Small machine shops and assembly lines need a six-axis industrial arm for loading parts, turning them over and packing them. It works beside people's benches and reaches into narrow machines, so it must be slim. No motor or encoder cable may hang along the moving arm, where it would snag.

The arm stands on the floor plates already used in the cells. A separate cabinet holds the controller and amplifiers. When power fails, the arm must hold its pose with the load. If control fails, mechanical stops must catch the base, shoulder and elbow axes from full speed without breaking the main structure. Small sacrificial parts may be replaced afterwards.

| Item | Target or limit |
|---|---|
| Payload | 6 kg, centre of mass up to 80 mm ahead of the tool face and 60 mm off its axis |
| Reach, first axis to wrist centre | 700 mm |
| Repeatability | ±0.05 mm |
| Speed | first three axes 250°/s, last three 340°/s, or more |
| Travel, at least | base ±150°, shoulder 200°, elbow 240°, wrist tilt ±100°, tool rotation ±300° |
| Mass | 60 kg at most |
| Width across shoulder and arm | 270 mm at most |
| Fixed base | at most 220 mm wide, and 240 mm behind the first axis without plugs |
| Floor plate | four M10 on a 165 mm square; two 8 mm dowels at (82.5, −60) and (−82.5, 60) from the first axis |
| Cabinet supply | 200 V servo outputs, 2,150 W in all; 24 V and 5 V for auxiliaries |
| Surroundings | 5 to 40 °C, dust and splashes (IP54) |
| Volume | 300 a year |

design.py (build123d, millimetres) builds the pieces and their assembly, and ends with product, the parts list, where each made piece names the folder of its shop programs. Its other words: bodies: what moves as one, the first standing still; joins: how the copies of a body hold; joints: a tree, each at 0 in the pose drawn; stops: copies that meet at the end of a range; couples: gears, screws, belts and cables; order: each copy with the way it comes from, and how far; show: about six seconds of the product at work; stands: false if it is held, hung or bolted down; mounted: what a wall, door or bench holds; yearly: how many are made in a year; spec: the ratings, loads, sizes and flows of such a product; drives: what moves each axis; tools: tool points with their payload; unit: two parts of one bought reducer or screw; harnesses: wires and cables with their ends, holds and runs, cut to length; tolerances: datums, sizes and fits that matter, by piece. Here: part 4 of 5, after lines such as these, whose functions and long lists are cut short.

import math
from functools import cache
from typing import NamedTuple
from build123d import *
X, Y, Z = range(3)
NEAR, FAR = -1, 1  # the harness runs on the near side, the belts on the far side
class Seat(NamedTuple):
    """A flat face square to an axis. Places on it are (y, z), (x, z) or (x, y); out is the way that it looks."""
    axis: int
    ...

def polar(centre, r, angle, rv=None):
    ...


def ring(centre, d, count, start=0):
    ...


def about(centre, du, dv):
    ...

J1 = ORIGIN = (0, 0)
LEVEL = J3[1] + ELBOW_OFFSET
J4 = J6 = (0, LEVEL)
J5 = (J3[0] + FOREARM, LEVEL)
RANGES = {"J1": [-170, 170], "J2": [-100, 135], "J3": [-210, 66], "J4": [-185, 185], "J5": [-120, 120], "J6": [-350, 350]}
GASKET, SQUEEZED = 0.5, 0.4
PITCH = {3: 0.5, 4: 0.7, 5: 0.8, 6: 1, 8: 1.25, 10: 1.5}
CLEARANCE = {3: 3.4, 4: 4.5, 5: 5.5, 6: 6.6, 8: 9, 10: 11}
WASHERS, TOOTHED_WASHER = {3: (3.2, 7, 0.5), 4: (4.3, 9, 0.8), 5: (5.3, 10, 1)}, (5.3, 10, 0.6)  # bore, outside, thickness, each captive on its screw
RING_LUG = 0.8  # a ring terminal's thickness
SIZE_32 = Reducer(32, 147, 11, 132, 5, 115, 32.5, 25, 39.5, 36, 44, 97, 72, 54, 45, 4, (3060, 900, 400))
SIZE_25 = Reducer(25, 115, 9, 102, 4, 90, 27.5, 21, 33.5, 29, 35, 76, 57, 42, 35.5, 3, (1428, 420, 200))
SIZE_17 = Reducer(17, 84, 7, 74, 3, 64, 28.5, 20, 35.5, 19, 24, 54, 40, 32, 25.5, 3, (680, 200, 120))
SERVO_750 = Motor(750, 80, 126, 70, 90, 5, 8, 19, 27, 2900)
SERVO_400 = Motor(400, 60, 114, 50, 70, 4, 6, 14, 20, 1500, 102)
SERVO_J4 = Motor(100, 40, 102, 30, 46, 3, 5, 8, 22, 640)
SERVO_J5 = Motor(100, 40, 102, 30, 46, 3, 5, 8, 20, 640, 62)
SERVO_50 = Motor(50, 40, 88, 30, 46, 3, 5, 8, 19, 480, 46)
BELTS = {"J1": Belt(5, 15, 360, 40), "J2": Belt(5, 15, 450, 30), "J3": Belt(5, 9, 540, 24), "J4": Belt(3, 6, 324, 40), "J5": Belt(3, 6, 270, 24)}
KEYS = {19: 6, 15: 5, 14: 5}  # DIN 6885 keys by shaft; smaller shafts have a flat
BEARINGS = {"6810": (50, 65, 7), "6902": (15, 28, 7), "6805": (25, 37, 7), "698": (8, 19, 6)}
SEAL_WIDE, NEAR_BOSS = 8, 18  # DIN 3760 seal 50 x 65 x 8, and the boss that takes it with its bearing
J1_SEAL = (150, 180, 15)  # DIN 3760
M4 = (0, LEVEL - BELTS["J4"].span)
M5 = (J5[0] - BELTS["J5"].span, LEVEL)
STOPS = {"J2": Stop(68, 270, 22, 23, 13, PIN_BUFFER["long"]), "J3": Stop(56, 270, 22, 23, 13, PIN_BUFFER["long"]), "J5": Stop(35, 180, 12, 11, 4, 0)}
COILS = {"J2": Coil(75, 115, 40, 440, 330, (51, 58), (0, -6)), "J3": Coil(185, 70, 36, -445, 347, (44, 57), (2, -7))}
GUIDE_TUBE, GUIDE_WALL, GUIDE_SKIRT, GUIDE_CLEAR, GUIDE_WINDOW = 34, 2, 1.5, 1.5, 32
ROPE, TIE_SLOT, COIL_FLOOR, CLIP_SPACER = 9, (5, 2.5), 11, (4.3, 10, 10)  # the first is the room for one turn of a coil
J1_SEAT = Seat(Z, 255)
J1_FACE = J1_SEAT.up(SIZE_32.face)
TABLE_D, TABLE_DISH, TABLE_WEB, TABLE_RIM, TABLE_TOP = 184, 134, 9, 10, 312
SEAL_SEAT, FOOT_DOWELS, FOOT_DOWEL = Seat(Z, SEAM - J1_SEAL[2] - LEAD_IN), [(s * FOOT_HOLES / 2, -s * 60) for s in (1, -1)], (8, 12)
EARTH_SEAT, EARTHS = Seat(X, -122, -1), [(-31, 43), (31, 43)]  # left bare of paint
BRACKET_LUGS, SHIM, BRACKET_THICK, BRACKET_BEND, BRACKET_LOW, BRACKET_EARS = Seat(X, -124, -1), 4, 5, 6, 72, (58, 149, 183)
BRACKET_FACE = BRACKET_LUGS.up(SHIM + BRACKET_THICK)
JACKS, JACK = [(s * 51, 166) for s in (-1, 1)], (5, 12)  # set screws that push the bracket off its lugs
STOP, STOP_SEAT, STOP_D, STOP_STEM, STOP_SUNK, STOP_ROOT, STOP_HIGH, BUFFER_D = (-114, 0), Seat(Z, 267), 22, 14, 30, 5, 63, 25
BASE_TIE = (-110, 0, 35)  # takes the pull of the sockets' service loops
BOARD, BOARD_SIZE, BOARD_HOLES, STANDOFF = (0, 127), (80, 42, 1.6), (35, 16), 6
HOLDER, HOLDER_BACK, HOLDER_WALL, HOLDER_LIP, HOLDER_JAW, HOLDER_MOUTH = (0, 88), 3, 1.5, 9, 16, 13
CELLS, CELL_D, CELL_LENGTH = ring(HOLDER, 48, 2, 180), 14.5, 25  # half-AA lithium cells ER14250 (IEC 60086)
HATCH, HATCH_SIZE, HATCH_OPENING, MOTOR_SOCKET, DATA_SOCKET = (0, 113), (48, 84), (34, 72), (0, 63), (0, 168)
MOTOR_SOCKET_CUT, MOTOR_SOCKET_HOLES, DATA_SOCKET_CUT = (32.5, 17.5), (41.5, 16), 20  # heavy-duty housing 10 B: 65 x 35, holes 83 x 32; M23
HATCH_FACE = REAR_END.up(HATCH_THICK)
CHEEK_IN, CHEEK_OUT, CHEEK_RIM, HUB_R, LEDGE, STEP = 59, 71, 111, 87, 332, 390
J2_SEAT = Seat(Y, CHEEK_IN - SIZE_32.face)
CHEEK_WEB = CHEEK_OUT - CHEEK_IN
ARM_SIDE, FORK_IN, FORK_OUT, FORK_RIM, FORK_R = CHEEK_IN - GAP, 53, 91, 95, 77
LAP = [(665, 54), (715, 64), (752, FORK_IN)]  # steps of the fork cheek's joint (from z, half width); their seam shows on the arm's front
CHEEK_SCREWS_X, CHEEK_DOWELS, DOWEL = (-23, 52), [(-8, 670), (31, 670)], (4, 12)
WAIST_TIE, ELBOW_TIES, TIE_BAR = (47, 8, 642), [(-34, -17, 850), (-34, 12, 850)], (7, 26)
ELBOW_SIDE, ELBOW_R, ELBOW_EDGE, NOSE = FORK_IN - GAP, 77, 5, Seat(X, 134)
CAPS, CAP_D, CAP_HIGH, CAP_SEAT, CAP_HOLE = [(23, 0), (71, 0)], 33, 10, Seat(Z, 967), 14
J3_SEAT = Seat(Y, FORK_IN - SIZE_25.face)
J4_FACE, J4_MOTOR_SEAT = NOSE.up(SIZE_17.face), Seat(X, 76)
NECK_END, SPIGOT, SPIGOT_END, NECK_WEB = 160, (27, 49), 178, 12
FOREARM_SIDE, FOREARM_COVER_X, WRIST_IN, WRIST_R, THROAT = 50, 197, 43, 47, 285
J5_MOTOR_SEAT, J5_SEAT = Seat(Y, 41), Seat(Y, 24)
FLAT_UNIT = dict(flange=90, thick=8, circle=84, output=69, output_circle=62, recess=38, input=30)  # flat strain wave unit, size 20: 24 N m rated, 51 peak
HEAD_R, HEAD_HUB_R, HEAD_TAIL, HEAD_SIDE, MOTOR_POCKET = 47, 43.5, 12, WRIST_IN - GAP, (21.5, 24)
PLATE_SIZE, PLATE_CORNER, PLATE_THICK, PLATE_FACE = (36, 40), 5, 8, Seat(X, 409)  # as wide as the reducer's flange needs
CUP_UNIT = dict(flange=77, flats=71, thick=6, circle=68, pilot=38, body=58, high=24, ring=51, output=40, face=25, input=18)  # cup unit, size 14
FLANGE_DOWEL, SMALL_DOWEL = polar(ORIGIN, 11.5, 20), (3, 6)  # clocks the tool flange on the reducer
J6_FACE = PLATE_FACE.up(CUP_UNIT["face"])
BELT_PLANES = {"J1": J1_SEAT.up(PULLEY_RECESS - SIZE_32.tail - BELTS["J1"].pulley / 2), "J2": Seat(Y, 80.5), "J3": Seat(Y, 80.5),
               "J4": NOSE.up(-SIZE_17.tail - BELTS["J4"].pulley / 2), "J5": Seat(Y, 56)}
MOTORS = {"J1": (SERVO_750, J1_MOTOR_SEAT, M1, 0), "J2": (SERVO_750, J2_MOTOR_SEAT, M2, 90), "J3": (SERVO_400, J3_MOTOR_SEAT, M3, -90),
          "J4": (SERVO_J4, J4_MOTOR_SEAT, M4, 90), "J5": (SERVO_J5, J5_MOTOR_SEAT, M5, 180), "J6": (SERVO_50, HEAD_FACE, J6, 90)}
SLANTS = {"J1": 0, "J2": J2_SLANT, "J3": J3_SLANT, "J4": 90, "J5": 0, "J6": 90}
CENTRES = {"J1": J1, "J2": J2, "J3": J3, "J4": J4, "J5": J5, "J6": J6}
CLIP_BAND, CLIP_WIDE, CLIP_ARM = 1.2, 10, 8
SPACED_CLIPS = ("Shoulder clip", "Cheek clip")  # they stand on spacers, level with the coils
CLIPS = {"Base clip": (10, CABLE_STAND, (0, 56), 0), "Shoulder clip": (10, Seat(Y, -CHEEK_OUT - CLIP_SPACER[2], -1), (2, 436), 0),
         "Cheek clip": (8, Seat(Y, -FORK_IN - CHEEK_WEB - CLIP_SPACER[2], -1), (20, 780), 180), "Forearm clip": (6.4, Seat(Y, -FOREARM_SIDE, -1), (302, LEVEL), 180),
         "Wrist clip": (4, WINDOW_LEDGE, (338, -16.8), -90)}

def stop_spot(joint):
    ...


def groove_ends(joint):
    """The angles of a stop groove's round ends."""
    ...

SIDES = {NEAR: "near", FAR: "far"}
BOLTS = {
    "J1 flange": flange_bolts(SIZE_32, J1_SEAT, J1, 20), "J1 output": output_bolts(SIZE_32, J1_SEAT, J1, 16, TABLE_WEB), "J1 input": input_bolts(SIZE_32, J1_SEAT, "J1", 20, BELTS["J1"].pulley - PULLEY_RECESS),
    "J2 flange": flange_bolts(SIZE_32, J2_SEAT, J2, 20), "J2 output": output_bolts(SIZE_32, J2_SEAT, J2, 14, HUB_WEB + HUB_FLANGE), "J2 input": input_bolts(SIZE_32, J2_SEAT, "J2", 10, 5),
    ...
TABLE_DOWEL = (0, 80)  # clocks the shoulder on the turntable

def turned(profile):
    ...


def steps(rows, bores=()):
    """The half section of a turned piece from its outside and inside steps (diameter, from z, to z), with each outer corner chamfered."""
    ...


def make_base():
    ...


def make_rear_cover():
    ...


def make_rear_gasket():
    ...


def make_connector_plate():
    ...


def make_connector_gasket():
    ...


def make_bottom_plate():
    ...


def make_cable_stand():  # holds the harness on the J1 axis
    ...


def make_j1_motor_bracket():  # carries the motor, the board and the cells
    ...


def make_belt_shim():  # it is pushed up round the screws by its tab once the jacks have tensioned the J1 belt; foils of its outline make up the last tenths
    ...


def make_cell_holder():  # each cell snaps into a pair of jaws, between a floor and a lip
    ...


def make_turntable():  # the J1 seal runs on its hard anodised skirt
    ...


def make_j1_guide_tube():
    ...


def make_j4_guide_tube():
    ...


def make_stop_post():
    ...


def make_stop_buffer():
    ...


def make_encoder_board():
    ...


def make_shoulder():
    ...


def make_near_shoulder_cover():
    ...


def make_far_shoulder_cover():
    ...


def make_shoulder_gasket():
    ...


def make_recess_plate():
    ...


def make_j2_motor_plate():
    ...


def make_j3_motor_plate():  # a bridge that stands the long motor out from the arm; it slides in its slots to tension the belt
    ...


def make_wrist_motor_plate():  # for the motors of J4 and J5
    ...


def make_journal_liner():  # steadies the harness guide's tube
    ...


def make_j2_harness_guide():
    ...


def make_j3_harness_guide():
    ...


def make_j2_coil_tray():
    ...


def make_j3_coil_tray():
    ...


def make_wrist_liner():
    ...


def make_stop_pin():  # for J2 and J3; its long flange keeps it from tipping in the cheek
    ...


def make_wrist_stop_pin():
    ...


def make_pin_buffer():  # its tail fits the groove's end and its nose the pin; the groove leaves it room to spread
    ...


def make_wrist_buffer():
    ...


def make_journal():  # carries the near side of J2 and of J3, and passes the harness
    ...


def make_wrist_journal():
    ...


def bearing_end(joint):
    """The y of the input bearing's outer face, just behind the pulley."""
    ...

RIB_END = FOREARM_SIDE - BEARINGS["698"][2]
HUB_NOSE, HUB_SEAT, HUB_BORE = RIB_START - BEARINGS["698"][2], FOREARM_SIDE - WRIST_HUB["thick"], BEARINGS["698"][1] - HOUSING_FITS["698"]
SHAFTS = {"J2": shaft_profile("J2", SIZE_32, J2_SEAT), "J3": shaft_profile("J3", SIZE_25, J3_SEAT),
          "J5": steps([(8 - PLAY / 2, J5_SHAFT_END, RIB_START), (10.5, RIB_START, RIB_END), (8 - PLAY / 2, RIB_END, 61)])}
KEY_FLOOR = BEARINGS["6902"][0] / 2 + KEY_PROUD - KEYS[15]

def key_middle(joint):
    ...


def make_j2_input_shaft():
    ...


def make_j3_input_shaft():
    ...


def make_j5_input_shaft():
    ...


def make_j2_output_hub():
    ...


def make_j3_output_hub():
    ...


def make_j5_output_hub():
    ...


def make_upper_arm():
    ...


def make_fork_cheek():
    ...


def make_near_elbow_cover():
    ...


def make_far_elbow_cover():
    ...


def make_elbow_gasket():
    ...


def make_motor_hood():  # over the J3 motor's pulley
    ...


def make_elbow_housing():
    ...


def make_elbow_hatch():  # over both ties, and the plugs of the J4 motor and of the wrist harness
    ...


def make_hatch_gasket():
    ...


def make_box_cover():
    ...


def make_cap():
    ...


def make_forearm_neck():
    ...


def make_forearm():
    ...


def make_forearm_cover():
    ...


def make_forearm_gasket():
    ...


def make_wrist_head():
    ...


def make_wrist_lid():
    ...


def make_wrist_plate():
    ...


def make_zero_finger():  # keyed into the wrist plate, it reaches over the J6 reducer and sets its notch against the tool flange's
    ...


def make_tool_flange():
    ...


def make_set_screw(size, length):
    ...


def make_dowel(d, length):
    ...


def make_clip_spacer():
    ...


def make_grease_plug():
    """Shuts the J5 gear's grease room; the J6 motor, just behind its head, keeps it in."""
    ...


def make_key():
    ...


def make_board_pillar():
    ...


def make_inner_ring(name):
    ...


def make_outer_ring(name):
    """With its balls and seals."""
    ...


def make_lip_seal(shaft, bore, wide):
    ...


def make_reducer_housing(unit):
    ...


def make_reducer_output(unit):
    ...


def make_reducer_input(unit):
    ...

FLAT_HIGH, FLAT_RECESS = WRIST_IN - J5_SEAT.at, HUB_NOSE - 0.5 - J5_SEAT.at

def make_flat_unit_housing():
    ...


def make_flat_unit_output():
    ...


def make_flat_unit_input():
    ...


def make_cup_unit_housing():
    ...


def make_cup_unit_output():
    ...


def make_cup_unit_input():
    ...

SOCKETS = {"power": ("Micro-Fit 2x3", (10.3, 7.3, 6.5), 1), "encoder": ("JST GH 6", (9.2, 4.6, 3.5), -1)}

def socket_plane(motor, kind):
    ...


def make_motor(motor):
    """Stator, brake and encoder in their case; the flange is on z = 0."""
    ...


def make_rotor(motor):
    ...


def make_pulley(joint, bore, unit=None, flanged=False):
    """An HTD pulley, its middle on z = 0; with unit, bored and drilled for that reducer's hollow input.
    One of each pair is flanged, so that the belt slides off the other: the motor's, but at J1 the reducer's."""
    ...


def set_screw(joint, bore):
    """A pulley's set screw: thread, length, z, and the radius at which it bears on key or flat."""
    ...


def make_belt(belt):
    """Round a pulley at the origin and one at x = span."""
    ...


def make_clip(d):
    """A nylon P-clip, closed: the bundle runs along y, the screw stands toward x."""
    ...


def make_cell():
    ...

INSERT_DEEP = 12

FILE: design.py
def make_motor_socket():
    """Heavy-duty bulkhead housing, size 10 B, with its crimp insert and locking pegs."""
    with BuildPart() as socket:
        with BuildSketch():
            RectangleRounded(93, 43, 4)
            with Locations(*about(ORIGIN, *MOTOR_SOCKET_HOLES)):
                Circle(CLEARANCE[4] / 2, mode=Mode.SUBTRACT)
        extrude(amount=4)
        with BuildSketch():
            RectangleRounded(73, 43, 4)
        extrude(amount=28)
        with Locations((0, 0, 18)):
            Cylinder(3, 83, rotation=(0, 90, 0))
        with BuildSketch(Plane.XY.offset(28)):
            RectangleRounded(65, 35, 2)
            with GridLocations(5, 4.5, 7, 6):
                Circle(0.8, mode=Mode.SUBTRACT)
        extrude(amount=-12, mode=Mode.SUBTRACT)
        with BuildSketch():
            RectangleRounded(2 * MOTOR_SOCKET_CUT[0] - 2, 2 * MOTOR_SOCKET_CUT[1] - 1, 2)
        extrude(amount=-INSERT_DEEP)
    return socket.part


def make_data_socket():
    """M23 flange socket."""
    with BuildPart() as socket:
        with BuildSketch():
            RectangleRounded(32, 32, 3)
            with GridLocations(25, 25, 2, 2):
                Circle(CLEARANCE[3] / 2, mode=Mode.SUBTRACT)
        extrude(amount=3)
        add(turned(steps([(DATA_SOCKET_CUT - 0.4, -6, 0), (23, 0, 21)])))
        with BuildSketch(Plane.XY.offset(21)):
            Circle(9.5)
            with Locations(*ring(ORIGIN, 13, 11), *ring(ORIGIN, 6.5, 5), ORIGIN):
                Circle(0.5, mode=Mode.SUBTRACT)
        extrude(amount=-12, mode=Mode.SUBTRACT)
    return socket.part


# ======== What the pieces are, and where their copies lie

PIECES, PLACES, HERE = {}, {}, Location()
ORANGE = "#e8590f paint"
# The castings are aged to T6 before they are milled, and the bar for the shafts comes quenched and tempered; the names leave this out
CAST, SHAFT_STEEL = ("aluminium A356", ORANGE), ("alloy steel 42CrMo4", "blackened steel")
PLATE_STEEL, ACETAL, NITRILE = ("mild steel S235", "zinc steel"), ("acetal (POM)", "white plastic"), ("rubber NBR", "black rubber")
PIN_STEEL, URETHANE, DARK_ALUMINIUM = ("steel C45", "blackened steel"), ("TPU", "black rubber"), ("aluminium 6061-T6", "#55565a anodised aluminium")
BODIES = ["base", "shoulder", "upper arm", "elbow", "forearm", "wrist", "flange"]


def made(name, stuff, body, *places):
    PIECES[name] = {"folder": name.lower().replace(" ", "_"), "material": stuff[0], "finish": stuff[1]}
    PLACES.setdefault(name, []).extend((body, p) for p in places or [HERE])


def bought(name, what, body, *places, **more):
    PIECES[name] = {"bought": what, **more}
    PLACES.setdefault(name, []).extend((body, p) for p in places)
    return [f"{name}-{len(PLACES[name]) - k}" for k in range(len(places))][::-1]


def nuts(size, spots, z0, z1):
    return [{"male": False, "d": size, "pitch": PITCH[size], "from": [*s, z0], "to": [*s, z1]} for s in spots]


for name, body in {"Base": 0, "Rear cover": 0, "Shoulder": 1, "Near shoulder cover": 1, "Far shoulder cover": 1, "Upper arm": 2, "Fork cheek": 2, "Near elbow cover": 2,
                   "Far elbow cover": 2, "Motor hood": 2, "Elbow housing": 3, "Box cover": 3, "Forearm": 4}.items():
    made(name, CAST, BODIES[body])
OTHER_SIDE = Pos(0, 0, LEVEL) * Rot(180, 0, 0) * Pos(0, 0, -LEVEL)
made("Forearm cover", CAST, "forearm", HERE, OTHER_SIDE)
made("Rear gasket", NITRILE, "base")
made("Shoulder gasket", NITRILE, "shoulder", HERE, Pos(0, 2 * CHEEK_OUT + SQUEEZED, 0))
made("Elbow gasket", NITRILE, "upper arm", HERE, Pos(0, 2 * FORK_OUT + SQUEEZED, 0))
made("Forearm gasket", NITRILE, "forearm", HERE, OTHER_SIDE)
for name in ("Connector plate", "Bottom plate", "Cable stand", "J1 motor bracket"):
    made(name, PLATE_STEEL, "base")
made("Belt shim", ("stainless steel 304", "stainless steel"), "base", *(BRACKET_LUGS.place(jack) for jack in JACKS))
made("Stop post", PIN_STEEL, "base", STOP_SEAT.place(STOP))
made("Stop buffer", URETHANE, "base", STOP_SEAT.up(STOP_ROOT).place(STOP))
made("Encoder board", ("FR4", "green plastic"), "base", BRACKET_FACE.up(STANDOFF).place(BOARD, 180))
made("Turntable", ("aluminium 6061-T6", "grey anodised aluminium"), "shoulder")
made("J1 guide tube", ACETAL, "shoulder", J1_FACE.up(TABLE_WEB).place(J1, 90))
made("Recess plate", ("aluminium 5052-H32", ORANGE), "shoulder")
made("J2 motor plate", PLATE_STEEL, "shoulder")
made("J3 motor plate", ("aluminium 6061-T6", "aluminium"), "upper arm")
made("Wrist motor plate", PLATE_STEEL, "elbow")
made("Wrist motor plate", PLATE_STEEL, "forearm", J5_MOTOR_SEAT.place(M5, 90) * J4_MOTOR_SEAT.place(M4).inverse())
NEAR_CHEEKS = {"J2": ("shoulder", Seat(Y, -CHEEK_OUT, -1)), "J3": ("upper arm", Seat(Y, -FORK_IN - CHEEK_WEB, -1)), "J5": ("forearm", Seat(Y, -FOREARM_SIDE, -1))}  # body, outer face
for joint, (body, seat) in NEAR_CHEEKS.items():
    made("Wrist journal" if joint == "J5" else "Journal", SHAFT_STEEL, body, seat.place(CENTRES[joint]))
for joint in SHAFTS:
    made(f"{joint} input shaft", SHAFT_STEEL, f"{joint} input", Seat(Y, 0).place(CENTRES[joint], SLANTS[joint]))
made("Cap", ("aluminium 6061-T6", ORANGE), "elbow", *(CAP_SEAT.place(s) for s in CAPS))
made("Forearm neck", ("aluminium 6061-T6", ORANGE), "forearm")
made("J4 guide tube", ACETAL, "forearm", J4_FACE.up(NECK_WEB).place(J4))
made("Wrist head", ("aluminium 6061-T6", ORANGE), "wrist")
made("Wrist plate", DARK_ALUMINIUM, "wrist")
made("Tool flange", SHAFT_STEEL, "flange", J6_FACE.place(J6))
made("Elbow hatch", ("aluminium 5052-H32", ORANGE), "elbow")
made("Hatch gasket", NITRILE, "elbow")
made("Connector gasket", NITRILE, "base")
for joint, (body, seat) in NEAR_CHEEKS.items():
    liner, pin = ("Wrist liner", "Wrist stop pin") if joint == "J5" else ("Journal liner", "Stop pin")
    made(f"{joint} output hub", SHAFT_STEEL, body, Seat(Y, 0).place(CENTRES[joint]))
    made(liner, ACETAL, body, seat.place(CENTRES[joint]))
    made(pin, PIN_STEEL, body, seat.place(stop_spot(joint)))
made("Wrist buffer", URETHANE, "forearm", Seat(Y, -WRIST_IN).place(stop_spot("J5")))
for joint, body in zip(COILS, ("upper arm", "elbow")):
    made(f"{joint} harness guide", ("PA12", "black plastic"), body, NEAR_CHEEKS[joint][1].place(CENTRES[joint], COILS[joint].window))
    made(f"{joint} coil tray", ("PA12", "black plastic"), NEAR_CHEEKS[joint][0], NEAR_CHEEKS[joint][1].place(CENTRES[joint]))
    bolts = BOLTS[f"{joint} buffers"]
    for spot, tail, end, turn in zip(bolts.spots, groove_ends(joint), RANGES[joint], (90, -90)):
        made("Pin buffer", ("PA6", "white plastic"), body, bolts.seat.up(-bolts.grip).place(spot, (tail + STOPS[joint].angle + end) / 2 + turn))
made("Zero finger", DARK_ALUMINIUM, "wrist")
made("Wrist lid", ("aluminium 5052-H32", ORANGE), "wrist")
made("Cell holder", ("PA12", "black plastic"), "base", BRACKET_FACE.place(HOLDER))

# Reducers. At J2, J3 and J5 the output is bolted to the cheek and the housing turns, which adds one to the ratio.
RATIOS = {"J1": 80, "J2": 100, "J3": 80, "J4": 80, "J5": 80, "J6": 50}
HOLLOW = {"J1": (SIZE_32, J1_SEAT), "J2": (SIZE_32, J2_SEAT), "J3": (SIZE_25, J3_SEAT), "J4": (SIZE_17, NOSE)}
AXES = {**{joint: seat for joint, (_, seat) in HOLLOW.items()}, "J5": J5_SEAT, "J6": PLATE_FACE}

for k, (joint, seat) in enumerate(AXES.items()):
    fixed, moving = BODIES[k:k + 2][::-1 if joint in SHAFTS else 1]
    if joint in HOLLOW:
        unit = HOLLOW[joint][0]
        what, grams = f"hollow unit {unit.size}", unit.grams
        threads = ([], nuts(unit.screw, ring(ORIGIN, unit.output_circle, 12), unit.face, unit.face - 1.6 * unit.screw),
                   nuts(unit.input_screw, ring(ORIGIN, unit.input_circle, 6), -unit.tail, 1.6 * unit.input_screw - unit.tail))
    elif joint == "J5":
        what, grams, threads = "flat unit 20", (180, 300, 40), ([], nuts(3, ring(ORIGIN, FLAT_UNIT["output_circle"], 8, 22.5), FLAT_HIGH, FLAT_HIGH - 6), [])
    else:
        what, grams = "cup unit 14", (390, 100, 30)
        threads = [*(nuts(3, [(y, z - LEVEL) for y, z in BOLTS[n].spots], top, top - deep) for n, top, deep in (("J6 ring", CUP_UNIT["high"], 9), ("tool flange", CUP_UNIT["face"], 7))), []]
    for part, body, turn, mass, holes in zip(("housing", "output", "input"), (fixed, moving, f"{joint} input"), (0, 0, SLANTS[joint]), grams, threads):
        bought(f"{joint} reducer {part}", f"strain wave reducer, {what}, {RATIOS[joint]} to 1, with crossed roller bearing", body, seat.place(CENTRES[joint], turn),
               material="alloy steel", finish="#5c5e61 steel" if joint == "J6" else "grey steel", grams=mass, **({"threads": holes} if holes else {}))

# Motors, pulleys and belts
SET_SCREWS = {}
for body, (joint, (motor, seat, spot, way)) in zip(BODIES, MOTORS.items()):
    what = f"AC servo motor {motor.watts} W, 200 V, frame {motor.frame}, shaft {motor.shaft} x {motor.reach}, with 24 V brake and absolute encoder"
    if joint not in BELTS:
        what += ", oil seal on the shaft"  # its shaft runs in the gear's grease
    rotor = f"{joint} rotor" if joint in BELTS else f"{joint} input"
    bought(f"{joint} motor", what, body, seat.place(spot, way), material="aluminium", finish="black paint", grams=0.8 * motor.grams)
    bought(f"{joint} rotor", what, rotor, seat.place(spot, SLANTS[joint]), material="steel", finish="bright steel", grams=0.2 * motor.grams,
           **({} if motor.shaft in KEYS else {"threads": nuts(3, [ORIGIN], motor.reach, motor.reach - 7)}))
    if joint not in BELTS:
        continue
    belt, plane, slant = BELTS[joint], BELT_PLANES[joint], SLANTS[joint]
    wheel, look = f"timing pulley HTD {belt.pitch}M, {belt.teeth} teeth, {belt.wide} mm belt", dict(material="aluminium 6061", finish="aluminium", grams=round(0.008 * belt.radius ** 2 * belt.pulley))
    bought(f"{joint} belt", f"timing belt round-tooth {belt.pitch} mm, {belt.wide} wide, endless, {belt.length} long", body, plane.place(spot, slant),
           material="rubber", finish="black rubber", grams=round(0.0008 * belt.pitch * belt.wide * belt.length), flexible=True)
    wheels = [("motor", motor.shaft, rotor, plane.place(spot, slant))]
    if joint in SHAFTS:
        wheels.append(("input", 8 if joint == "J5" else 15, f"{joint} input", plane.back().place(CENTRES[joint], slant)))
    else:
        bought(f"{joint} input pulley", f"{wheel}, bored {HOLLOW[joint][0].bore} with six holes" + ", flanged" * (joint == "J1"), f"{joint} input", plane.place(CENTRES[joint], slant), **look)
    for end, bore, carrier, place in wheels:
        size, length, z, r = set_screw(joint, bore)
        bought(f"{joint} {end} pulley", f"{wheel}, bore {bore}" + ", flanged" * (end == "motor" and joint != "J1"), carrier, place, **look,
               threads=[{"male": False, "d": size, "pitch": PITCH[size], "from": [r, 0, z], "to": [bore / 2 + 8, 0, z]}])
        SET_SCREWS[joint, end] = bought(f"Set screw M{size}x{length}", f"ISO4026 M{size}x{length}", carrier, place * Plane((r + length, 0, z), z_dir=(1, 0, 0)).location)
for joint in ("J2", "J3"):
    bought("Key", "parallel key DIN 6885 A 5 x 5 x 16", f"{joint} input", Seat(Y, 0).place(CENTRES[joint], SLANTS[joint]) * Seat(X, KEY_FLOOR).place((0, key_middle(joint)), 90),
           material="steel C45", finish="bright steel", grams=3)

# Bearings and seals: name, joint, y of the near face, bodies of the outer and the inner ring
SEALED = {"6810": ("2RS", 52), "6805": ("2RS", 22), "6902": ("2RS C3", 16), "698": ("2RS", 7)}  # suffix, grams; the 698s keep the grease of the J5 gear from its belt
for name, joint, y, outer, inner in (("6810", "J2", SEAL_WIDE - ARM_SIDE, "upper arm", "shoulder"), ("6810", "J3", SEAL_WIDE - ELBOW_SIDE, "elbow", "upper arm"),
                                     ("6805", "J5", -HEAD_SIDE, "wrist", "forearm"), *(("698", "J5", y, "forearm", "J5 input") for y in (HUB_NOSE, RIB_END)),
                                     *(("6902", joint, bearing_end(joint) - BEARINGS["6902"][2], NEAR_CHEEKS[joint][0], f"{joint} input") for joint in ("J2", "J3"))):
    what = f"sealed thin section ball bearing {name}-{SEALED[name][0]}, " + " x ".join(map(str, BEARINGS[name]))
    more = dict(material="bearing steel", finish="ground steel", grams=SEALED[name][1] / 2)
    for part, body in (("outer", outer), ("inner", inner)):
        bought(f"Bearing {name} {part} ring", what, body, Seat(Y, y).place(CENTRES[joint]), **more)
    if name == "6810":
        bought("Lip seal", "rotary shaft seal DIN 3760, 50 x 65 x 8, FKM", outer, Seat(Y, y, -1).place(CENTRES[joint]), material="rubber FKM", finish="black rubber", grams=8)
bought("J1 seal", "rotary shaft seal DIN 3760, 150 x 180 x 15, NBR", "base", SEAL_SEAT.place(J1), material="rubber NBR", finish="black rubber", grams=130)
bought("Grease plug", "push-in blanking plug for an 8 mm hole, NBR", "wrist", Seat(Y, MOTOR_POCKET[0], -1).place(J5), material="rubber NBR", finish="black rubber", grams=0.4)

# Electrics and their holders
for (name, (d, seat, spot, way)), body in zip(CLIPS.items(), ("base", "shoulder", "upper arm", "forearm", "wrist")):
    bought(name, f"nylon P-clip {d} mm, 10 wide, M4, black", body, seat.place(spot, way), material="PA6", finish="black plastic", grams=1.5)
    if name in SPACED_CLIPS:
        bought("Clip spacer", "round spacer 10 x 10, for M4, aluminium", body, seat.up(-CLIP_SPACER[2]).place(BOLTS[name].spots[0]), material="aluminium", finish="aluminium", grams=1.7)
bought("Backup cell", "lithium cell ER14250, 3.6 V, sleeved, with leads", "base", *(Pos(BRACKET_FACE.point(*s, CELL_D / 2 + HOLDER_BACK)) for s in CELLS), material="steel", finish="blue plastic", grams=11)
bought("Board pillar", "male-female hexagon pillar M3 x 6 + 6, 5.5 across flats, brass", "base", *(BRACKET_FACE.place(s) for s in BOLTS["board"].spots), material="brass", finish="brass", grams=1.4,
       threads=[{**nuts(3, [ORIGIN], 0, -6)[0], "male": True}, *nuts(3, [ORIGIN], STANDOFF, STANDOFF - 4.5)])
bought("Motor socket", "heavy-duty bulkhead connector 10 B, 42 crimp pins, 250 V, 10 A", "base", HATCH_FACE.place(MOTOR_SOCKET), material="aluminium", finish="grey paint", grams=140)
bought("Data socket", "circular connector M23, 17 pins, flange mount, 60 V, 7 A", "base", HATCH_FACE.place(DATA_SOCKET), material="zinc", finish="nickel", grams=55)

# Screws: each set lies on the body of the piece that it draws down
CARRIED = {"shoulder": ("J1 output", "J1 tube", "shoulder", "recess", "J2 motor", "J2 plate", "J2 output", "J2 journal", "J2 tray", "J2 stop", "Shoulder clip"),
           "upper arm": ("J2 flange", "J2 buffers", "J3 stop", "J3 motor", "J3 plate", "J3 output", "J3 journal", "J3 tray", "cheek", "Cheek clip", "hood", "elbow cover"),
           "elbow": ("J3 flange", "J3 buffers", "J4 flange", "J4 motor", "J4 plate", "box cover", "cap", "hatch"),
           "forearm": ("J4 output", "J4 tube", "forearm", "Forearm clip", "J5 motor", "J5 plate", "J5 output", "J5 hub", "J5 journal"),
           **{f"{joint} input": (f"{joint} input",) for joint in AXES}, "wrist": ("J5 flange", "J6", "wrist", "Wrist clip"), "flange": ("tool flange",)}
SCREWS = {name: bought(f"Screw M{b.size}x{b.length}", f"ISO4762 M{b.size}x{b.length}", next((body for body, words in CARRIED.items() if any(w in name for w in words)), "base"),
                       *(b.seat.place(s) for s in b.spots), finish="zinc steel") for name, b in BOLTS.items()}
JACK_SCREWS = bought("Set screw M5x12", "ISO4026 M5x12", "base", *(BRACKET_LUGS.up(JACK[1]).place(s) for s in JACKS))
PLATE_WASHERS = {}
for joint, body in zip(("J2", "J3", "J4", "J5"), BODIES[1:]):
    size, _, seat, spots, _ = BOLTS[f"{joint} plate"]
    PLATE_WASHERS[joint] = bought(f"Washer M{size}", f"ISO7089 M{size}", body, *(seat.up(-WASHERS[size][2]).place(s) for s in spots), finish="zinc steel")
EARTH_WASHERS = bought("Toothed washer", "toothed lock washer DIN 6797 A 5.3", "base", *(EARTH_SEAT.up(RING_LUG).place(s) for s in EARTHS), material="spring steel", finish="zinc steel", grams=0.3)


def copies(name, shape):
    return [place * shape for _, place in PLACES[name]]


# ======== Order of assembly

ABOVE, BELOW, FRONT, BEHIND, FAR_SIDE, NEAR_SIDE = (0, 0, 1), (0, 0, -1), (1, 0, 0), (-1, 0, 0), (0, 1, 0), (0, -1, 0)


def put(names, way=None, travel=60):
    names = [n if n.startswith("@") or n.rpartition("-")[2].isdigit() else f"{n}-1" for n in ([names] if isinstance(names, str) else names)]
    return {"put": names, **({"from": list(way), "travel": travel} if way else {})}


def tighten(*names):
    return [put(SCREWS[n], tuple(BOLTS[n].seat.normal), BOLTS[n].length + 130) for n in names]


def reducer(joint):
    return [f"{joint} reducer {part}" for part in ("housing", "output", "input")]


def bearing(name, k):
    return [f"Bearing {name} {part} ring-{k}" for part in ("outer", "inner")]


def pulley(joint, end):
    plane = BELT_PLANES[joint]
    return [put(f"{joint} {end} pulley", tuple(plane.normal)), put(SET_SCREWS[joint, end], tuple(plane.point(*polar(ORIGIN, 1, SLANTS[joint])) - plane.point(0, 0)), 12 if end == "input" else 25)]


def motor_group(joint, plate):
    return {"group": f"{joint} drive", "steps": [put([f"{joint} motor", f"{joint} rotor"]), put(plate, tuple(MOTORS[joint][1].normal), 140), *tighten(f"{joint} motor"),
                                                 *(pulley(joint, "motor") if joint in BELTS else [])]}


def belt_on(joint):
    return {"put": [f"{joint} belt-1"], "in_place": "wound"}  # it is looped over the flanged pulley, slid on to the plain one, and tensioned by moving the motor


def buffers_in(joint, k):
    return [put([f"Pin buffer-{2 * k - 1}", f"Pin buffer-{2 * k}"], NEAR_SIDE), *tighten(f"{joint} buffers")]


def near_support(joint, k):
    return [put(f"{joint} harness guide", NEAR_SIDE, 120), put(bearing("6810", k), NEAR_SIDE, 80), put(f"Lip seal-{k}", NEAR_SIDE, 80), put(f"Journal-{k}", NEAR_SIDE, 80), *tighten(f"{joint} journal"),
            put(f"Journal liner-{k}", NEAR_SIDE), put(f"Stop pin-{k}", NEAR_SIDE), *tighten(f"{joint} stop"), put(f"{joint} coil tray", NEAR_SIDE), *tighten(f"{joint} tray")]


def shaft_group(joint, k):
    return {"group": f"{joint} shaft", "steps": [put(f"{joint} input shaft"), put(bearing("6902", k), FAR_SIDE)]}


def far_drive(joint, k):
    across = tuple(Seat(Y, 0).point(*polar(ORIGIN, 1, SLANTS[joint])))
    return [put(f"Key-{k}", across, 10), *pulley(joint, "input")]


def covers(side, k):
    word, way = SIDES[side], (0, side, 0)
    return [put(f"Shoulder gasket-{k}", way), put(f"{word.title()} shoulder cover", way), *tighten(*(n for n in BOLTS if n.startswith(f"{word} shoulder cover"))),
            put(f"Elbow gasket-{k}", way), put(f"{word.title()} elbow cover", way), *tighten(f"{word} elbow cover"),
            put(f"Forearm gasket-{k}", way), put(f"Forearm cover-{k}", way), *tighten(f"{word} forearm cover")]


ORDER = [
    put("Base"),
    {"group": "J1 gear", "steps": [put(reducer("J1")), put("J1 input pulley", BELOW), *tighten("J1 input")]},
    put("@J1 gear", ABOVE, 130), *tighten("J1 flange"),
    # The belt is hung on the reducer's flanged pulley while the base is still empty. The motor comes in under its loop, rises into it 4 short of its place, and is jacked back.
    belt_on("J1"), motor_group("J1", "J1 motor bracket"), {"put": ["@J1 drive"], "path": [[SHIM, 0, 0], [0, 0, 1 - BELTS["J1"].pulley], [-130, 0, 0]]}, put(JACK_SCREWS, BEHIND),
    {"put": ["Belt shim-1", "Belt shim-2"], "path": [[0, 0, -36], [-60, 0, 0]]}, *tighten("J1 plate"),
    put("J1 seal", ABOVE), put("Turntable", ABOVE), *tighten("J1 output"), put("J1 guide tube", ABOVE, 130), *tighten("J1 tube"), put("Dowel-1", ABOVE),
    put("Cable stand", BELOW, 80), *tighten("cable stand"),
    put([f"Board pillar-{k}" for k in (1, 2, 3, 4)], BEHIND), put("Encoder board", BEHIND), *tighten("board"),
    put("Cell holder", BEHIND), *tighten("cell holder"), put(["Backup cell-1", "Backup cell-2"], BEHIND),
    put("Stop post", ABOVE), put("Stop buffer", ABOVE, 70),
    put("Shoulder", ABOVE), *tighten("shoulder"), put("Recess plate", ABOVE, 250), *tighten("recess plate"),
    motor_group("J2", "J2 motor plate"), put("@J2 drive", FAR_SIDE, 180), put(PLATE_WASHERS["J2"], FAR_SIDE), *tighten("J2 plate"),
    {"group": "arm", "steps": [put("Upper arm"), put(reducer("J2"), FAR_SIDE, 100), *tighten("J2 flange"), put(["Dowel-2", "Dowel-3"], NEAR_SIDE), *buffers_in("J2", 1)]},
    put("@arm", ABOVE, 200), put("J2 output hub", FAR_SIDE), *tighten("J2 output"),
    shaft_group("J2", 1), put("@J2 shaft", NEAR_SIDE, 200), *tighten("J2 input"), *near_support("J2", 1), *far_drive("J2", 1), belt_on("J2"),
    {"group": "J4 gear", "steps": [put(reducer("J4")), put("J4 input pulley", BEHIND), *tighten("J4 input")]},
    shaft_group("J3", 2), {"group": "J3 gear", "steps": [put(reducer("J3")), put("@J3 shaft", NEAR_SIDE, 110), *tighten("J3 input")]},
    motor_group("J4", "Wrist motor plate-1"),
    {"group": "elbow", "steps": [put("Elbow housing"), *buffers_in("J3", 2), put("@J3 gear", FAR_SIDE, 90), *tighten("J3 flange"), put("@J4 gear", FRONT, 80), *tighten("J4 flange"),
                                 put("@J4 drive", FRONT, 140), put(PLATE_WASHERS["J4"], FRONT), *tighten("J4 plate"), belt_on("J4")]},  # the belt is fed down through the nose ahead of the reducer
    put("@elbow", NEAR_SIDE, 170), put("J3 output hub", FAR_SIDE), *tighten("J3 output"), put("Fork cheek", NEAR_SIDE), *tighten("cheek low", "cheek high"), *near_support("J3", 2), *far_drive("J3", 2),
    put("Forearm neck", FRONT), *tighten("J4 output"), put("J4 guide tube", FRONT, 110), *tighten("J4 tube"), put("Forearm", FRONT), *tighten("near forearm root", "far forearm root"),
    motor_group("J5", "Wrist motor plate-2"), put("@J5 drive", FAR_SIDE, 130), put(PLATE_WASHERS["J5"], FAR_SIDE), *tighten("J5 plate"),
    {"group": "wrist", "steps": [put("Wrist head"), put(reducer("J5"), FAR_SIDE), *tighten("J5 flange"), put(bearing("6805", 1), NEAR_SIDE)]},
    {"group": "J5 shaft", "steps": [put("J5 output hub"), put(bearing("698", 1), NEAR_SIDE), put("J5 input shaft", FAR_SIDE), put(bearing("698", 2), FAR_SIDE)]},
    put("@wrist", FRONT, 130), put("@J5 shaft", FAR_SIDE), *tighten("J5 hub", "J5 output", "J5 input"), put("Grease plug", NEAR_SIDE, 90),
    put("Wrist journal", NEAR_SIDE), *tighten("J5 journal"), put("Wrist liner", NEAR_SIDE),
    {"group": "J5 stop", "steps": [put("Wrist stop pin"), put("Wrist buffer", FAR_SIDE)]}, put("@J5 stop", NEAR_SIDE), *pulley("J5", "input"), belt_on("J5"),
    motor_group("J6", "Wrist plate"), put("@J6 drive", FRONT, 110), *tighten("wrist plate"),
    put("J6 reducer input", FRONT), *tighten("J6 input"), put(reducer("J6")[:2], FRONT), *tighten("J6 flange", "J6 ring"),
    {"group": "flange", "steps": [put("Tool flange"), put("Small dowel", BEHIND)]}, put("@flange", FRONT), *tighten("tool flange"), put("Zero finger", FAR_SIDE), *tighten("J6 finger"),
    put(["Clip spacer-1", "Clip spacer-2"], NEAR_SIDE),
    # The harnesses are laid here, and the clips are sprung round them. The base's is held through the open floor, and screwed from behind under the J1 motor.
    *(step for name in CLIPS for step in (put(name, tuple(CLIPS[name][1].normal)), *tighten(name))),
    put("Bottom plate", BELOW), *tighten("bottom plate"), put(EARTH_WASHERS, BEHIND), *tighten("earth"), put("Wrist lid", ABOVE), *tighten("wrist lid"),
    motor_group("J3", "J3 motor plate"), put("@J3 drive", FAR_SIDE, 150), put(PLATE_WASHERS["J3"], FAR_SIDE), *tighten("J3 plate"), belt_on("J3"),  # plugged in at its window, then pushed home
    put("Rear gasket", BEHIND), put("Rear cover", BEHIND), *tighten("rear cover", "rear brow"),
    {"group": "sockets", "steps": [put("Connector plate"), put(["Motor socket", "Data socket"], BEHIND), *tighten("motor socket", "data socket")]},
    put("Connector gasket", BEHIND), put("@sockets", BEHIND), *tighten("connector plate"),
    *covers(NEAR, 1), *covers(FAR, 2), put("Motor hood", FAR_SIDE), *tighten("hood"),
    put("Box cover", FRONT, 25), put(SCREWS["box cover"], BELOW, 30), put(["Cap-1", "Cap-2"], ABOVE), *tighten("cap"),
    put("Hatch gasket", BEHIND), put("Elbow hatch", BEHIND), *tighten("hatch"),
]
bought("Dowel", "ISO2338 4x12", "shoulder", Seat(Z, TABLE_TOP - DOWEL[1] / 2).place(TABLE_DOWEL))
bought("Dowel", "ISO2338 4x12", "upper arm", *(Seat(Y, DOWEL[1] / 2 - LAP[0][1], -1).place(s) for s in CHEEK_DOWELS))
bought("Small dowel", "ISO2338 3x6", "flange", J6_FACE.place(J6) * Pos(*FLANGE_DOWEL, -SMALL_DOWEL[1] / 2))


# ======== Wiring
# The cabinet holds the six amplifiers, the brake outputs and the two-channel stop circuit, which removes torque and drops the brakes.
# Motor socket: for each motor U, V, W at 200 V (4.2, 4.2, 2.4, 1.1, 1.1 and 0.7 A, three times that for seconds) and its 24 V brake (0.4 A).
# Data socket: 5 V at 0.6 A and one RS-485 pair for each encoder, by way of the encoder board.
# Two 3.6 V cells, joined by diodes on the board, keep the encoders' turn counts while the cabinet is off.
# The motor socket's own PE contact, which mates first, goes to one earth screw of the base; from the other each link is earthed through its motor, at under 0.1 ohm.
# The encoder cables' drains have a net of their own, which the board joins to its brass pillars and to pin 17 of the data socket.
# All wires are fine-stranded and greased. Across J1, J4 and J5 they lie loose, so that each twists by itself.
# At J2 and J3 they are laid up as a rope, which winds and unwinds on the guide's drum like a clock spring in its barrel, and is hardly twisted.
# Each encoder has a miniature screened pair and three single feeds. The screen of J6's ends at the forearm's clip; the twisted pair and its drain go on across J5.
# Both sockets have service loops, so that their plate comes 160 off its seat and lies behind the base while plugs and cells are changed.
# The belts of J1 and J4 encircle the harness: a new one is threaded over its unplugged end, at the rear cover or the elbow's hatch.

PHASES = {"J1": ("AWG20", 4.2), "J2": ("AWG20", 4.2), "J3": ("AWG22", 2.4), "J4": ("AWG24", 1.1), "J5": ("AWG24", 1.1), "J6": ("AWG24", 0.7)}
ENCODER_CORES = (("+5V", "red", 0.1), ("GND", "black", 0.1), ("{}_DP", "blue", 0.02), ("{}_DN", "white", 0.02), ("VBAT", "orange", 0.001), ("SCREEN", "grey", 0))
FEEDS = ("+5V", "GND", "VBAT")
DATA_NETS = ["+5V", "GND", "+5V", "GND", *(f"{joint}_D{line}" for joint in MOTORS for line in "PN"), "SCREEN"]
DATA_COLOURS = ["red", "black"] * 2 + ["blue", "white"] * len(MOTORS) + ["grey"]
WRIST_AXES, TIE_OFF = ("J5", "J6"), 8.5  # the second is from a tie bar to its bundle
COIL_OPEN, COIL_CLIMB = 12, 0.14  # how far a coil stands off its drum as drawn, and its slope up to the tie
INLINE = {"power": ("Micro-Fit 2x6", (-41, 0, 823)), "encoder": ("DF11 12", (-41, 0, 792))}  # where the harness parts, just behind the elbow's hatch


def motor_end(joint, kind):
    """The wrist's plugs are put on their wires after these have passed the J4 guide tube; those of J6 go in through the window under the wrist's lid."""
    motor, seat, spot, way = MOTORS[joint]
    mouth = Plane(seat.place(spot, way) * socket_plane(motor, kind).location)
    return {"on": f"{joint} motor-1", "by": SOCKETS[kind][0], "at": mouth.origin, "out": mouth.z_dir, "row": mouth.x_dir, "fitted_in_place": joint in WRIST_AXES}


def inline_end(kind, out, **more):
    by, at = INLINE[kind]
    return {"on": "Elbow housing-1", "by": by, "at": at, "out": out, "row": ABOVE, **more}


def earth_end(k, out):
    return {"on": "Base-1", "by": "ring M5", "at": EARTH_SEAT.point(*EARTHS[k]), "out": out, "row": BEHIND}


def clip_hold(name, along, **more):
    d, seat, spot, _ = CLIPS[name]
    return {"by": f"{name}-1", "at": seat.point(*spot, d / 2 + CLIP_BAND), "along": along, **more}


def motor_wires(joint, start, end):
    """A motor's six wires, between two lists of pins."""
    size, amps = PHASES[joint]
    cores = [(f"{joint}_U", size, "red", amps), (f"{joint}_V", size, "white", amps), (f"{joint}_W", size, "black", amps), ("PE", "AWG20", "green-yellow", 0),
             (f"{joint}_BRAKE", "AWG26", "yellow", 0.4), (f"{joint}_BRAKE_0V", "AWG26", "blue", 0.4)]
    return [[net, a, b, f"{gauge} PTFE flex {colour}", load] for a, b, (net, gauge, colour, load) in zip(start, end, cores)]


def pins(end, before=0):
    return [f"{end}.{before + pin}" for pin in range(1, 7)]


def supply_pins(k):
    u, v, w, _, *brake = pins("supply", 6 * k)
    return [u, v, w, "earths.1", *brake]


def encoder_cable(joint, start, first, end, last=0):
    return {"kind": "3x0.08 screened robot cable", "d": 2.2, "from": start, "to": end,
            "cores": [[net.format(joint), str(first + pin), str(last + pin), colour, amps] for pin, (net, colour, amps) in enumerate(ENCODER_CORES, 1) if net not in FEEDS]}


def encoder_wires(joint, start, first, end, last=0, feeds=True):
    """An encoder's feeds, or else its data pair and drain beyond the screen."""
    return [[net.format(joint), f"{start}.{first + pin}", f"{end}.{last + pin}", "twisted pair " * ("_D" in net) + f"AWG28 PTFE flex {colour}", amps]
            for pin, (net, colour, amps) in enumerate(ENCODER_CORES, 1) if (net in FEEDS) == feeds]


def on_guide(joint, r, angle, high):
    return NEAR_CHEEKS[joint][1].point(*polar(CENTRES[joint], r, angle), high)


def guide_tie(joint):
    """It lies in the open, under the near cover."""
    coil = COILS[joint]
    return {"tie": f"{joint} harness guide-1", "at": on_guide(joint, (GUIDE_TUBE + ROPE) / 2, coil.tie, coil.end - ROPE / 2),
            "along": Seat(Y, 0, NEAR).point(*polar(ORIGIN, 1, coil.tie - 86 * coil.hand), COIL_CLIMB)}


def coil_run(joint, clip):
    """From the cheek's clip through the tray's gate, along its floor, and up round the drum to the guide's tie."""
    coil, low, high = COILS[joint], COIL_FLOOR + ROPE / 2, COILS[joint].end - ROPE / 2
    turns = [on_guide(joint, (GUIDE_TUBE + ROPE) / 2 + COIL_OPEN * math.sin(math.radians(min(a / 2, 90))) ** 2, coil.tie + a * coil.hand, high + (low - high) * min(a / 270, 1))
             for a in range(abs(coil.wound), 20, -20)]
    return {"via": [clip, coil.length, *turns, f"{joint} guide"], "cover": "twisted"}


def through_guide(joint):
    """From the guide's tie down its tube and out of its window; nothing moves here."""
    (window, tie, end, *_), hand = COILS[joint], COILS[joint].hand
    return [on_guide(joint, *p) for p in ((17, tie - 70 * hand, end - 5), (10, tie - 160 * hand, end - 12), (9, tie - 240 * hand, end - 32), (8, window + 180, -25), (6, window, -44), (30, window, -47))]


def arm_end(joint, kind):
    """Where a motor's leads leave the arm's harness, and the pins before theirs."""
    return (f"wrist {kind}", 6 * WRIST_AXES.index(joint)) if joint in WRIST_AXES else (f"{joint} {kind}", 0)


ARM_ENCODERS = [(joint, "main axes" if k < 3 else "wrist axes", 6 * (k % 3), *arm_end(joint, "encoder")) for k, joint in enumerate(MOTORS)]
HARNESSES = [
    {"name": "Arm", "after": "Wrist clip-1",
     "ends": {"supply": {"on": "Motor socket-1", "drawn": "Motor socket-1", "by": "heavy-duty 42", "amps": 10, "at": HATCH_FACE.point(*MOTOR_SOCKET, -INSERT_DEEP), "out": FRONT},
              "earth": earth_end(0, FAR_SIDE), "motor earth": earth_end(1, NEAR_SIDE), "earths": {"by": "splice", "at": (-100, 14, 36), "along": FRONT},
              "main axes": {"board": "Encoder board-1", "ref": "J1"}, "wrist axes": {"board": "Encoder board-1", "ref": "J2"},
              **{f"{joint} {kind}": motor_end(joint, kind) for joint in MOTORS if joint not in WRIST_AXES for kind in SOCKETS},
              **{f"wrist {kind}": inline_end(kind, FAR_SIDE, mates=f"Wrist.{kind}") for kind in INLINE}},
     "holds": {"fan": {"tie": "Base-1", "at": Vector(BASE_TIE) + (-5, 0, TIE_OFF + 1), "along": FRONT}, "base": clip_hold("Base clip", ABOVE), "shoulder": clip_hold("Shoulder clip", ABOVE),
               **{f"{joint} guide": guide_tie(joint) for joint in COILS}, "cheek": clip_hold("Cheek clip", ABOVE),
               "waist": {"tie": "Upper arm-1", "at": Vector(WAIST_TIE) - (0, TIE_OFF, 0), "along": ABOVE},
               "elbow": {"tie": "Elbow housing-1", "at": Vector(ELBOW_TIES[1]) - (TIE_OFF, 0, 0), "along": BELOW}},
     "runs": [
         {"via": ["supply", 230, (-162, 16, 66), (-165, 50, 85), (-162, 58, 125), (-150, 46, 128), (-148, 44, 75), (-142, 12, 50), "fan"], "cover": "braid"},
         ["earth", 98, (-146, -14, 44), "fan"],
         ["motor earth", 33, "earths"],
         ["earths", 80, (-76, 18, 32), "fan"],
         ["main axes", 118, (-164, 10, 100), (-152, 6, 60), "fan"],
         ["wrist axes", 118, (-164, -10, 100), (-154, -10, 60), "fan"],
         ["fan", 60, "J1 power"],
         ["fan", 60, "J1 encoder"],
         ["fan", 143, (-70, 0, 36), (-30, 0, 20), "base"],
         ["base", 440, (0, 0, 200), (0, -3, 290), (0, -30, 325), (0, -65, 336), (0, -82, 375), "shoulder"],
         ["shoulder", 80, (14, -86, 402), "J2 power"],
         ["shoulder", 135, (-14, -86, 402), "J2 encoder"],
         coil_run("J2", "shoulder"),
         {"via": ["J2 guide", 240, *through_guide("J2"), (42, -8, 600), (47, -1, 624), "waist"], "cover": "braid"},
         ["waist", 165, (45, -4, 656), (43, -15, 654), (41, -16, 625), (14, -14, 602), (-2, -30, 606), "J3 power"],  # both with slack to draw the motor out
         ["waist", 185, (46, -4, 660), (46, -17, 668), (46, -29, 654), (46, -26, 612), (30, -28, 598), (17, -34, 612), "J3 encoder"],
         {"via": ["waist", 180, (47, -3, 658), (44, -26, 680), (30, -45, 702), (22, -63, 712), (20, -74, 745), "cheek"], "cover": "braid"},
         coil_run("J3", "cheek"),
         {"via": ["J3 guide", 200, *through_guide("J3"), (-34, -4, 874), "elbow"], "cover": "braid"},
         ["elbow", 75, (-46, 20, 820), (-48, 12, 806), "J4 power"],
         ["elbow", 65, (-46, 16, 820), (-48, 0, 808), "J4 encoder"],
         ["elbow", 60, (-42, 22, 836), (-41, 31, 826), "wrist power"],
         ["elbow", 85, (-40, 26, 825), (-38, 30, 802), "wrist encoder"],
     ],
     "wires": [*(wire for k, joint in enumerate(MOTORS) for wire in motor_wires(joint, supply_pins(k), pins(*arm_end(joint, "power")))),
               ["PE", "supply.PE", "earth.1", "1.5 mm2 flex green-yellow", 0], ["PE", "motor earth.1", "earths.1", "1.5 mm2 flex green-yellow", 0],
               *(wire for way in ARM_ENCODERS for wire in encoder_wires(*way))],
     "cables": [encoder_cable(*way) for way in ARM_ENCODERS]},

    {"name": "Wrist", "after": "Wrist clip-1",
     "ends": {**{kind: inline_end(kind, NEAR_SIDE, mates=f"Arm.wrist {kind}") for kind in INLINE},
              **{f"{joint} {kind}": motor_end(joint, kind) for joint in WRIST_AXES for kind in SOCKETS},
              "jacket": {"by": "strip", "body": "forearm", "at": clip_hold("Forearm clip", BELOW)["at"] - (0, 0, 16), "along": BELOW}},
     "holds": {"elbow": {"tie": "Elbow housing-1", "at": Vector(ELBOW_TIES[0]) - (TIE_OFF, 0, 0), "along": ABOVE}, "forearm": clip_hold("Forearm clip", BELOW), "wrist": clip_hold("Wrist clip", BEHIND)},
     "runs": [
         ["power", 50, (-40, -30, 826), (-42, -22, 837), "elbow"],
         ["encoder", 80, (-38, -29, 802), (-37, -26, 825), "elbow"],
         ["elbow", 440, (-34, -21, 890), (-4, -10, 920), (42, -4, 920), (90, 0, LEVEL), (174, 0, LEVEL), (209, -22, LEVEL + 16), (244, -48, LEVEL + 27), (284, -55, LEVEL + 28), "forearm"],
         ["forearm", 155, (280, -56, LEVEL - 26), (240, -50, LEVEL - 24), (214, -32, LEVEL - 2), "J5 power"],
         ["forearm", 168, (280, -56, LEVEL - 30), (236, -52, LEVEL - 28), (209, -36, LEVEL - 10), "J5 encoder"],
         ["forearm", 16, "jacket"],
         ["jacket", 150, (316, -56, LEVEL - 29), (346, -59, LEVEL - 26), (355, -45, LEVEL - 1), (360, -27, LEVEL + 9), (356, -20, LEVEL + 22), "wrist"],
         ["wrist", 55, (326, -8, LEVEL + 27), (342, -4, LEVEL + 32), "J6 power"],
         {"via": ["wrist", 62, (326, -4, LEVEL + 25), (342, 5, LEVEL + 30), "J6 encoder"], "cover": "twisted"},
     ],
     "wires": [*(wire for k, joint in enumerate(WRIST_AXES) for wire in motor_wires(joint, pins("power", 6 * k), pins(f"{joint} power"))),
               *encoder_wires("J5", "encoder", 0, "J5 encoder"), *encoder_wires("J6", "encoder", 6, "J6 encoder"), *encoder_wires("J6", "jacket", 0, "J6 encoder", feeds=False)],
     "cables": [encoder_cable("J5", "encoder", 0, "J5 encoder"), encoder_cable("J6", "encoder", 6, "jacket")]},
    {"name": "Data", "after": "Rear cover-1",
     "ends": {"board": {"board": "Encoder board-1", "ref": "J3"}, "socket": {"on": "Data socket-1", "drawn": "Data socket-1", "by": "M23 17", "at": HATCH_FACE.point(*DATA_SOCKET, -6), "out": FRONT}},
     "runs": [{"via": ["board", 200, (-168, -14, 128), (-170, -40, 100), (-166, -58, 112), (-164, -48, 160), (-164, -16, 170), "socket"], "cover": "twisted"}],
     "wires": [[net, f"board.{pin}", f"socket.{pin}", f"AWG26 PTFE {colour}", 0.3 if pin < 5 else 0.02] for pin, (net, colour) in enumerate(zip(DATA_NETS, DATA_COLOURS), 1)]},
    *({"name": f"Cell {k}", "after": f"Backup cell-{k}",
       "ends": {"board": {"board": "Encoder board-1", "ref": f"J{k + 3}", "keyed": "either cell may take either plug"},
                "cell": {"on": f"Backup cell-{k}", "by": "lead", "at": BRACKET_FACE.point(y, z + CELL_LENGTH / 2, HOLDER_LIP + 4), "out": ABOVE, "row": FAR_SIDE, "pitch": 2}},
       "runs": [["board", 45, (-158, y, 116), "cell"]],
       "wires": [[f"CELL{k}", "board.1", "cell.1", "AWG26 red", 0.001], ["GND", "board.2", "cell.2", "AWG26 black", 0.001]]} for k, (y, z) in enumerate(CELLS, 1)),
]

if __name__ == "__main__":
    assembly = Compound(children=[
        *copies("Base", make_base()),  # Base
        *copies("Rear cover", make_rear_cover()),  # Rear cover
        *copies("Shoulder", make_shoulder()),  # Shoulder
        *copies("Near shoulder cover", make_near_shoulder_cover()),  # Near shoulder cover
        *copies("Far shoulder cover", make_far_shoulder_cover()),  # Far shoulder cover
        *copies("Upper arm", make_upper_arm()),  # Upper arm
        *copies("Fork cheek", make_fork_cheek()),  # Fork cheek
        *copies("Near elbow cover", make_near_elbow_cover()),  # Near elbow cover
        *copies("Far elbow cover", make_far_elbow_cover()),  # Far elbow cover
        *copies("Motor hood", make_motor_hood()),  # Motor hood
        *copies("Elbow housing", make_elbow_housing()),  # Elbow housing
        *copies("Box cover", make_box_cover()),  # Box cover
        *copies("Forearm", make_forearm()),  # Forearm
        *copies("Forearm cover", make_forearm_cover()),  # Forearm cover
        *copies("Rear gasket", make_rear_gasket()),  # Rear gasket
        *copies("Shoulder gasket", make_shoulder_gasket()),  # Shoulder gasket
        *copies("Elbow gasket", make_elbow_gasket()),  # Elbow gasket
        *copies("Forearm gasket", make_forearm_gasket()),  # Forearm gasket
        *copies("Connector plate", make_connector_plate()),  # Connector plate
        *copies("Bottom plate", make_bottom_plate()),  # Bottom plate
        *copies("Cable stand", make_cable_stand()),  # Cable stand
        *copies("J1 motor bracket", make_j1_motor_bracket()),  # J1 motor bracket
        *copies("Belt shim", make_belt_shim()),  # Belt shim
        *copies("Stop post", make_stop_post()),  # Stop post
        *copies("Stop buffer", make_stop_buffer()),  # Stop buffer
        *copies("Encoder board", make_encoder_board()),  # Encoder board
        *copies("Turntable", make_turntable()),  # Turntable
        *copies("J1 guide tube", make_j1_guide_tube()),  # J1 guide tube
        *copies("Recess plate", make_recess_plate()),  # Recess plate
        *copies("J2 motor plate", make_j2_motor_plate()),  # J2 motor plate
        *copies("J3 motor plate", make_j3_motor_plate()),  # J3 motor plate
        *copies("Wrist motor plate", make_wrist_motor_plate()),  # Wrist motor plate
        *copies("Journal", make_journal()),  # Journal
        *copies("Wrist journal", make_wrist_journal()),  # Wrist journal
        *copies("J2 input shaft", make_j2_input_shaft()),  # J2 input shaft
        *copies("J3 input shaft", make_j3_input_shaft()),  # J3 input shaft
        *copies("J5 input shaft", make_j5_input_shaft()),  # J5 input shaft
        *copies("Cap", make_cap()),  # Cap
        *copies("Forearm neck", make_forearm_neck()),  # Forearm neck
        *copies("J4 guide tube", make_j4_guide_tube()),  # J4 guide tube
        *copies("Wrist head", make_wrist_head()),  # Wrist head
        *copies("Wrist plate", make_wrist_plate()),  # Wrist plate
        *copies("Tool flange", make_tool_flange()),  # Tool flange
        *copies("Elbow hatch", make_elbow_hatch()),  # Elbow hatch
        *copies("Hatch gasket", make_hatch_gasket()),  # Hatch gasket
        *copies("Connector gasket", make_connector_gasket()),  # Connector gasket
        *copies("J2 output hub", make_j2_output_hub()),  # J2 output hub
        *copies("Journal liner", make_journal_liner()),  # Journal liner
        *copies("Stop pin", make_stop_pin()),  # Stop pin
        *copies("Pin buffer", make_pin_buffer()),  # Pin buffer
        *copies("J3 output hub", make_j3_output_hub()),  # J3 output hub
        *copies("J5 output hub", make_j5_output_hub()),  # J5 output hub
        *copies("Wrist liner", make_wrist_liner()),  # Wrist liner
        *copies("Wrist stop pin", make_wrist_stop_pin()),  # Wrist stop pin
        *copies("Wrist buffer", make_wrist_buffer()),  # Wrist buffer
        *copies("Wrist lid", make_wrist_lid()),  # Wrist lid
        *copies("Cell holder", make_cell_holder()),  # Cell holder
        *copies("J2 harness guide", make_j2_harness_guide()),  # J2 harness guide
        *copies("J3 harness guide", make_j3_harness_guide()),  # J3 harness guide
        *copies("J2 coil tray", make_j2_coil_tray()),  # J2 coil tray
        *copies("J3 coil tray", make_j3_coil_tray()),  # J3 coil tray
        *copies("Zero finger", make_zero_finger()),  # Zero finger
        *copies("Grease plug", make_grease_plug()),  # Grease plug
        *copies("Clip spacer", make_clip_spacer()),  # Clip spacer
        *copies("J1 reducer housing", make_reducer_housing(SIZE_32)),  # J1 reducer housing
        *copies("J1 reducer output", make_reducer_output(SIZE_32)),  # J1 reducer output
        *copies("J1 reducer input", make_reducer_input(SIZE_32)),  # J1 reducer input
        *copies("J2 reducer housing", make_reducer_housing(SIZE_32)),  # J2 reducer housing
        *copies("J2 reducer output", make_reducer_output(SIZE_32)),  # J2 reducer output
        *copies("J2 reducer input", make_reducer_input(SIZE_32)),  # J2 reducer input
        *copies("J3 reducer housing", make_reducer_housing(SIZE_25)),  # J3 reducer housing
        *copies("J3 reducer output", make_reducer_output(SIZE_25)),  # J3 reducer output
        *copies("J3 reducer input", make_reducer_input(SIZE_25)),  # J3 reducer input
        *copies("J4 reducer housing", make_reducer_housing(SIZE_17)),  # J4 reducer housing
        *copies("J4 reducer output", make_reducer_output(SIZE_17)),  # J4 reducer output
        *copies("J4 reducer input", make_reducer_input(SIZE_17)),  # J4 reducer input
        *copies("J5 reducer housing", make_flat_unit_housing()),  # J5 reducer housing
        *copies("J5 reducer output", make_flat_unit_output()),  # J5 reducer output
        *copies("J5 reducer input", make_flat_unit_input()),  # J5 reducer input
        *copies("J6 reducer housing", make_cup_unit_housing()),  # J6 reducer housing
        *copies("J6 reducer output", make_cup_unit_output()),  # J6 reducer output
        *copies("J6 reducer input", make_cup_unit_input()),  # J6 reducer input
        *copies("J1 motor", make_motor(SERVO_750)),  # J1 motor
        *copies("J1 rotor", make_rotor(SERVO_750)),  # J1 rotor
        *copies("J1 belt", make_belt(BELTS["J1"])),  # J1 belt
        *copies("J1 input pulley", make_pulley("J1", SIZE_32.bore, SIZE_32, flanged=True)),  # J1 input pulley
        *copies("J1 motor pulley", make_pulley("J1", SERVO_750.shaft)),  # J1 motor pulley
        *copies("Set screw M4x6", make_set_screw(4, 6)),  # Set screw M4x6
        *copies("J2 motor", make_motor(SERVO_750)),  # J2 motor
        *copies("J2 rotor", make_rotor(SERVO_750)),  # J2 rotor
        *copies("J2 belt", make_belt(BELTS["J2"])),  # J2 belt
        *copies("J2 motor pulley", make_pulley("J2", SERVO_750.shaft, flanged=True)),  # J2 motor pulley
        *copies("J2 input pulley", make_pulley("J2", BEARINGS["6902"][0])),  # J2 input pulley
        *copies("J3 motor", make_motor(SERVO_400)),  # J3 motor
        *copies("J3 rotor", make_rotor(SERVO_400)),  # J3 rotor
        *copies("J3 belt", make_belt(BELTS["J3"])),  # J3 belt
        *copies("J3 motor pulley", make_pulley("J3", SERVO_400.shaft, flanged=True)),  # J3 motor pulley
        *copies("J3 input pulley", make_pulley("J3", BEARINGS["6902"][0])),  # J3 input pulley
        *copies("J4 motor", make_motor(SERVO_J4)),  # J4 motor
        *copies("J4 rotor", make_rotor(SERVO_J4)),  # J4 rotor
        *copies("J4 belt", make_belt(BELTS["J4"])),  # J4 belt
        *copies("J4 input pulley", make_pulley("J4", SIZE_17.bore, SIZE_17)),  # J4 input pulley
        *copies("J4 motor pulley", make_pulley("J4", SERVO_J4.shaft, flanged=True)),  # J4 motor pulley
        *copies("Set screw M3x5", make_set_screw(3, 5)),  # Set screw M3x5
        *copies("J5 motor", make_motor(SERVO_J5)),  # J5 motor
        *copies("J5 rotor", make_rotor(SERVO_J5)),  # J5 rotor
        *copies("J5 belt", make_belt(BELTS["J5"])),  # J5 belt
        *copies("J5 motor pulley", make_pulley("J5", SERVO_J5.shaft, flanged=True)),  # J5 motor pulley
        *copies("J5 input pulley", make_pulley("J5", BEARINGS["698"][0])),  # J5 input pulley
        *copies("J6 motor", make_motor(SERVO_50)),  # J6 motor
        *copies("J6 rotor", make_rotor(SERVO_50)),  # J6 rotor
        *copies("Key", make_key()),  # Key
        *copies("Bearing 6810 outer ring", make_outer_ring("6810")),  # Bearing 6810 outer ring
        *copies("Bearing 6810 inner ring", make_inner_ring("6810")),  # Bearing 6810 inner ring
        *copies("Lip seal", make_lip_seal(*BEARINGS["6810"][:2], SEAL_WIDE)),  # Lip seal
        *copies("J1 seal", make_lip_seal(*J1_SEAL)),  # J1 seal
        *copies("Bearing 6805 outer ring", make_outer_ring("6805")),  # Bearing 6805 outer ring
        *copies("Bearing 6805 inner ring", make_inner_ring("6805")),  # Bearing 6805 inner ring
        *copies("Bearing 6902 outer ring", make_outer_ring("6902")),  # Bearing 6902 outer ring
        *copies("Bearing 6902 inner ring", make_inner_ring("6902")),  # Bearing 6902 inner ring
        *copies("Bearing 698 outer ring", make_outer_ring("698")),  # Bearing 698 outer ring
        *copies("Bearing 698 inner ring", make_inner_ring("698")),  # Bearing 698 inner ring
        *copies("Base clip", make_clip(CLIPS["Base clip"][0])),  # Base clip
        *copies("Shoulder clip", make_clip(CLIPS["Shoulder clip"][0])),  # Shoulder clip
        *copies("Cheek clip", make_clip(CLIPS["Cheek clip"][0])),  # Cheek clip
        *copies("Forearm clip", make_clip(CLIPS["Forearm clip"][0])),  # Forearm clip
        *copies("Wrist clip", make_clip(CLIPS["Wrist clip"][0])),  # Wrist clip
        *copies("Backup cell", make_cell()),  # Backup cell
        *copies("Board pillar", make_board_pillar()),  # Board pillar
        *copies("Motor socket", make_motor_socket()),  # Motor socket
        *copies("Data socket", make_data_socket()),  # Data socket
        *copies("Dowel", make_dowel(*DOWEL)),  # Dowel
        *copies("Small dowel", make_dowel(*SMALL_DOWEL)),  # Small dowel
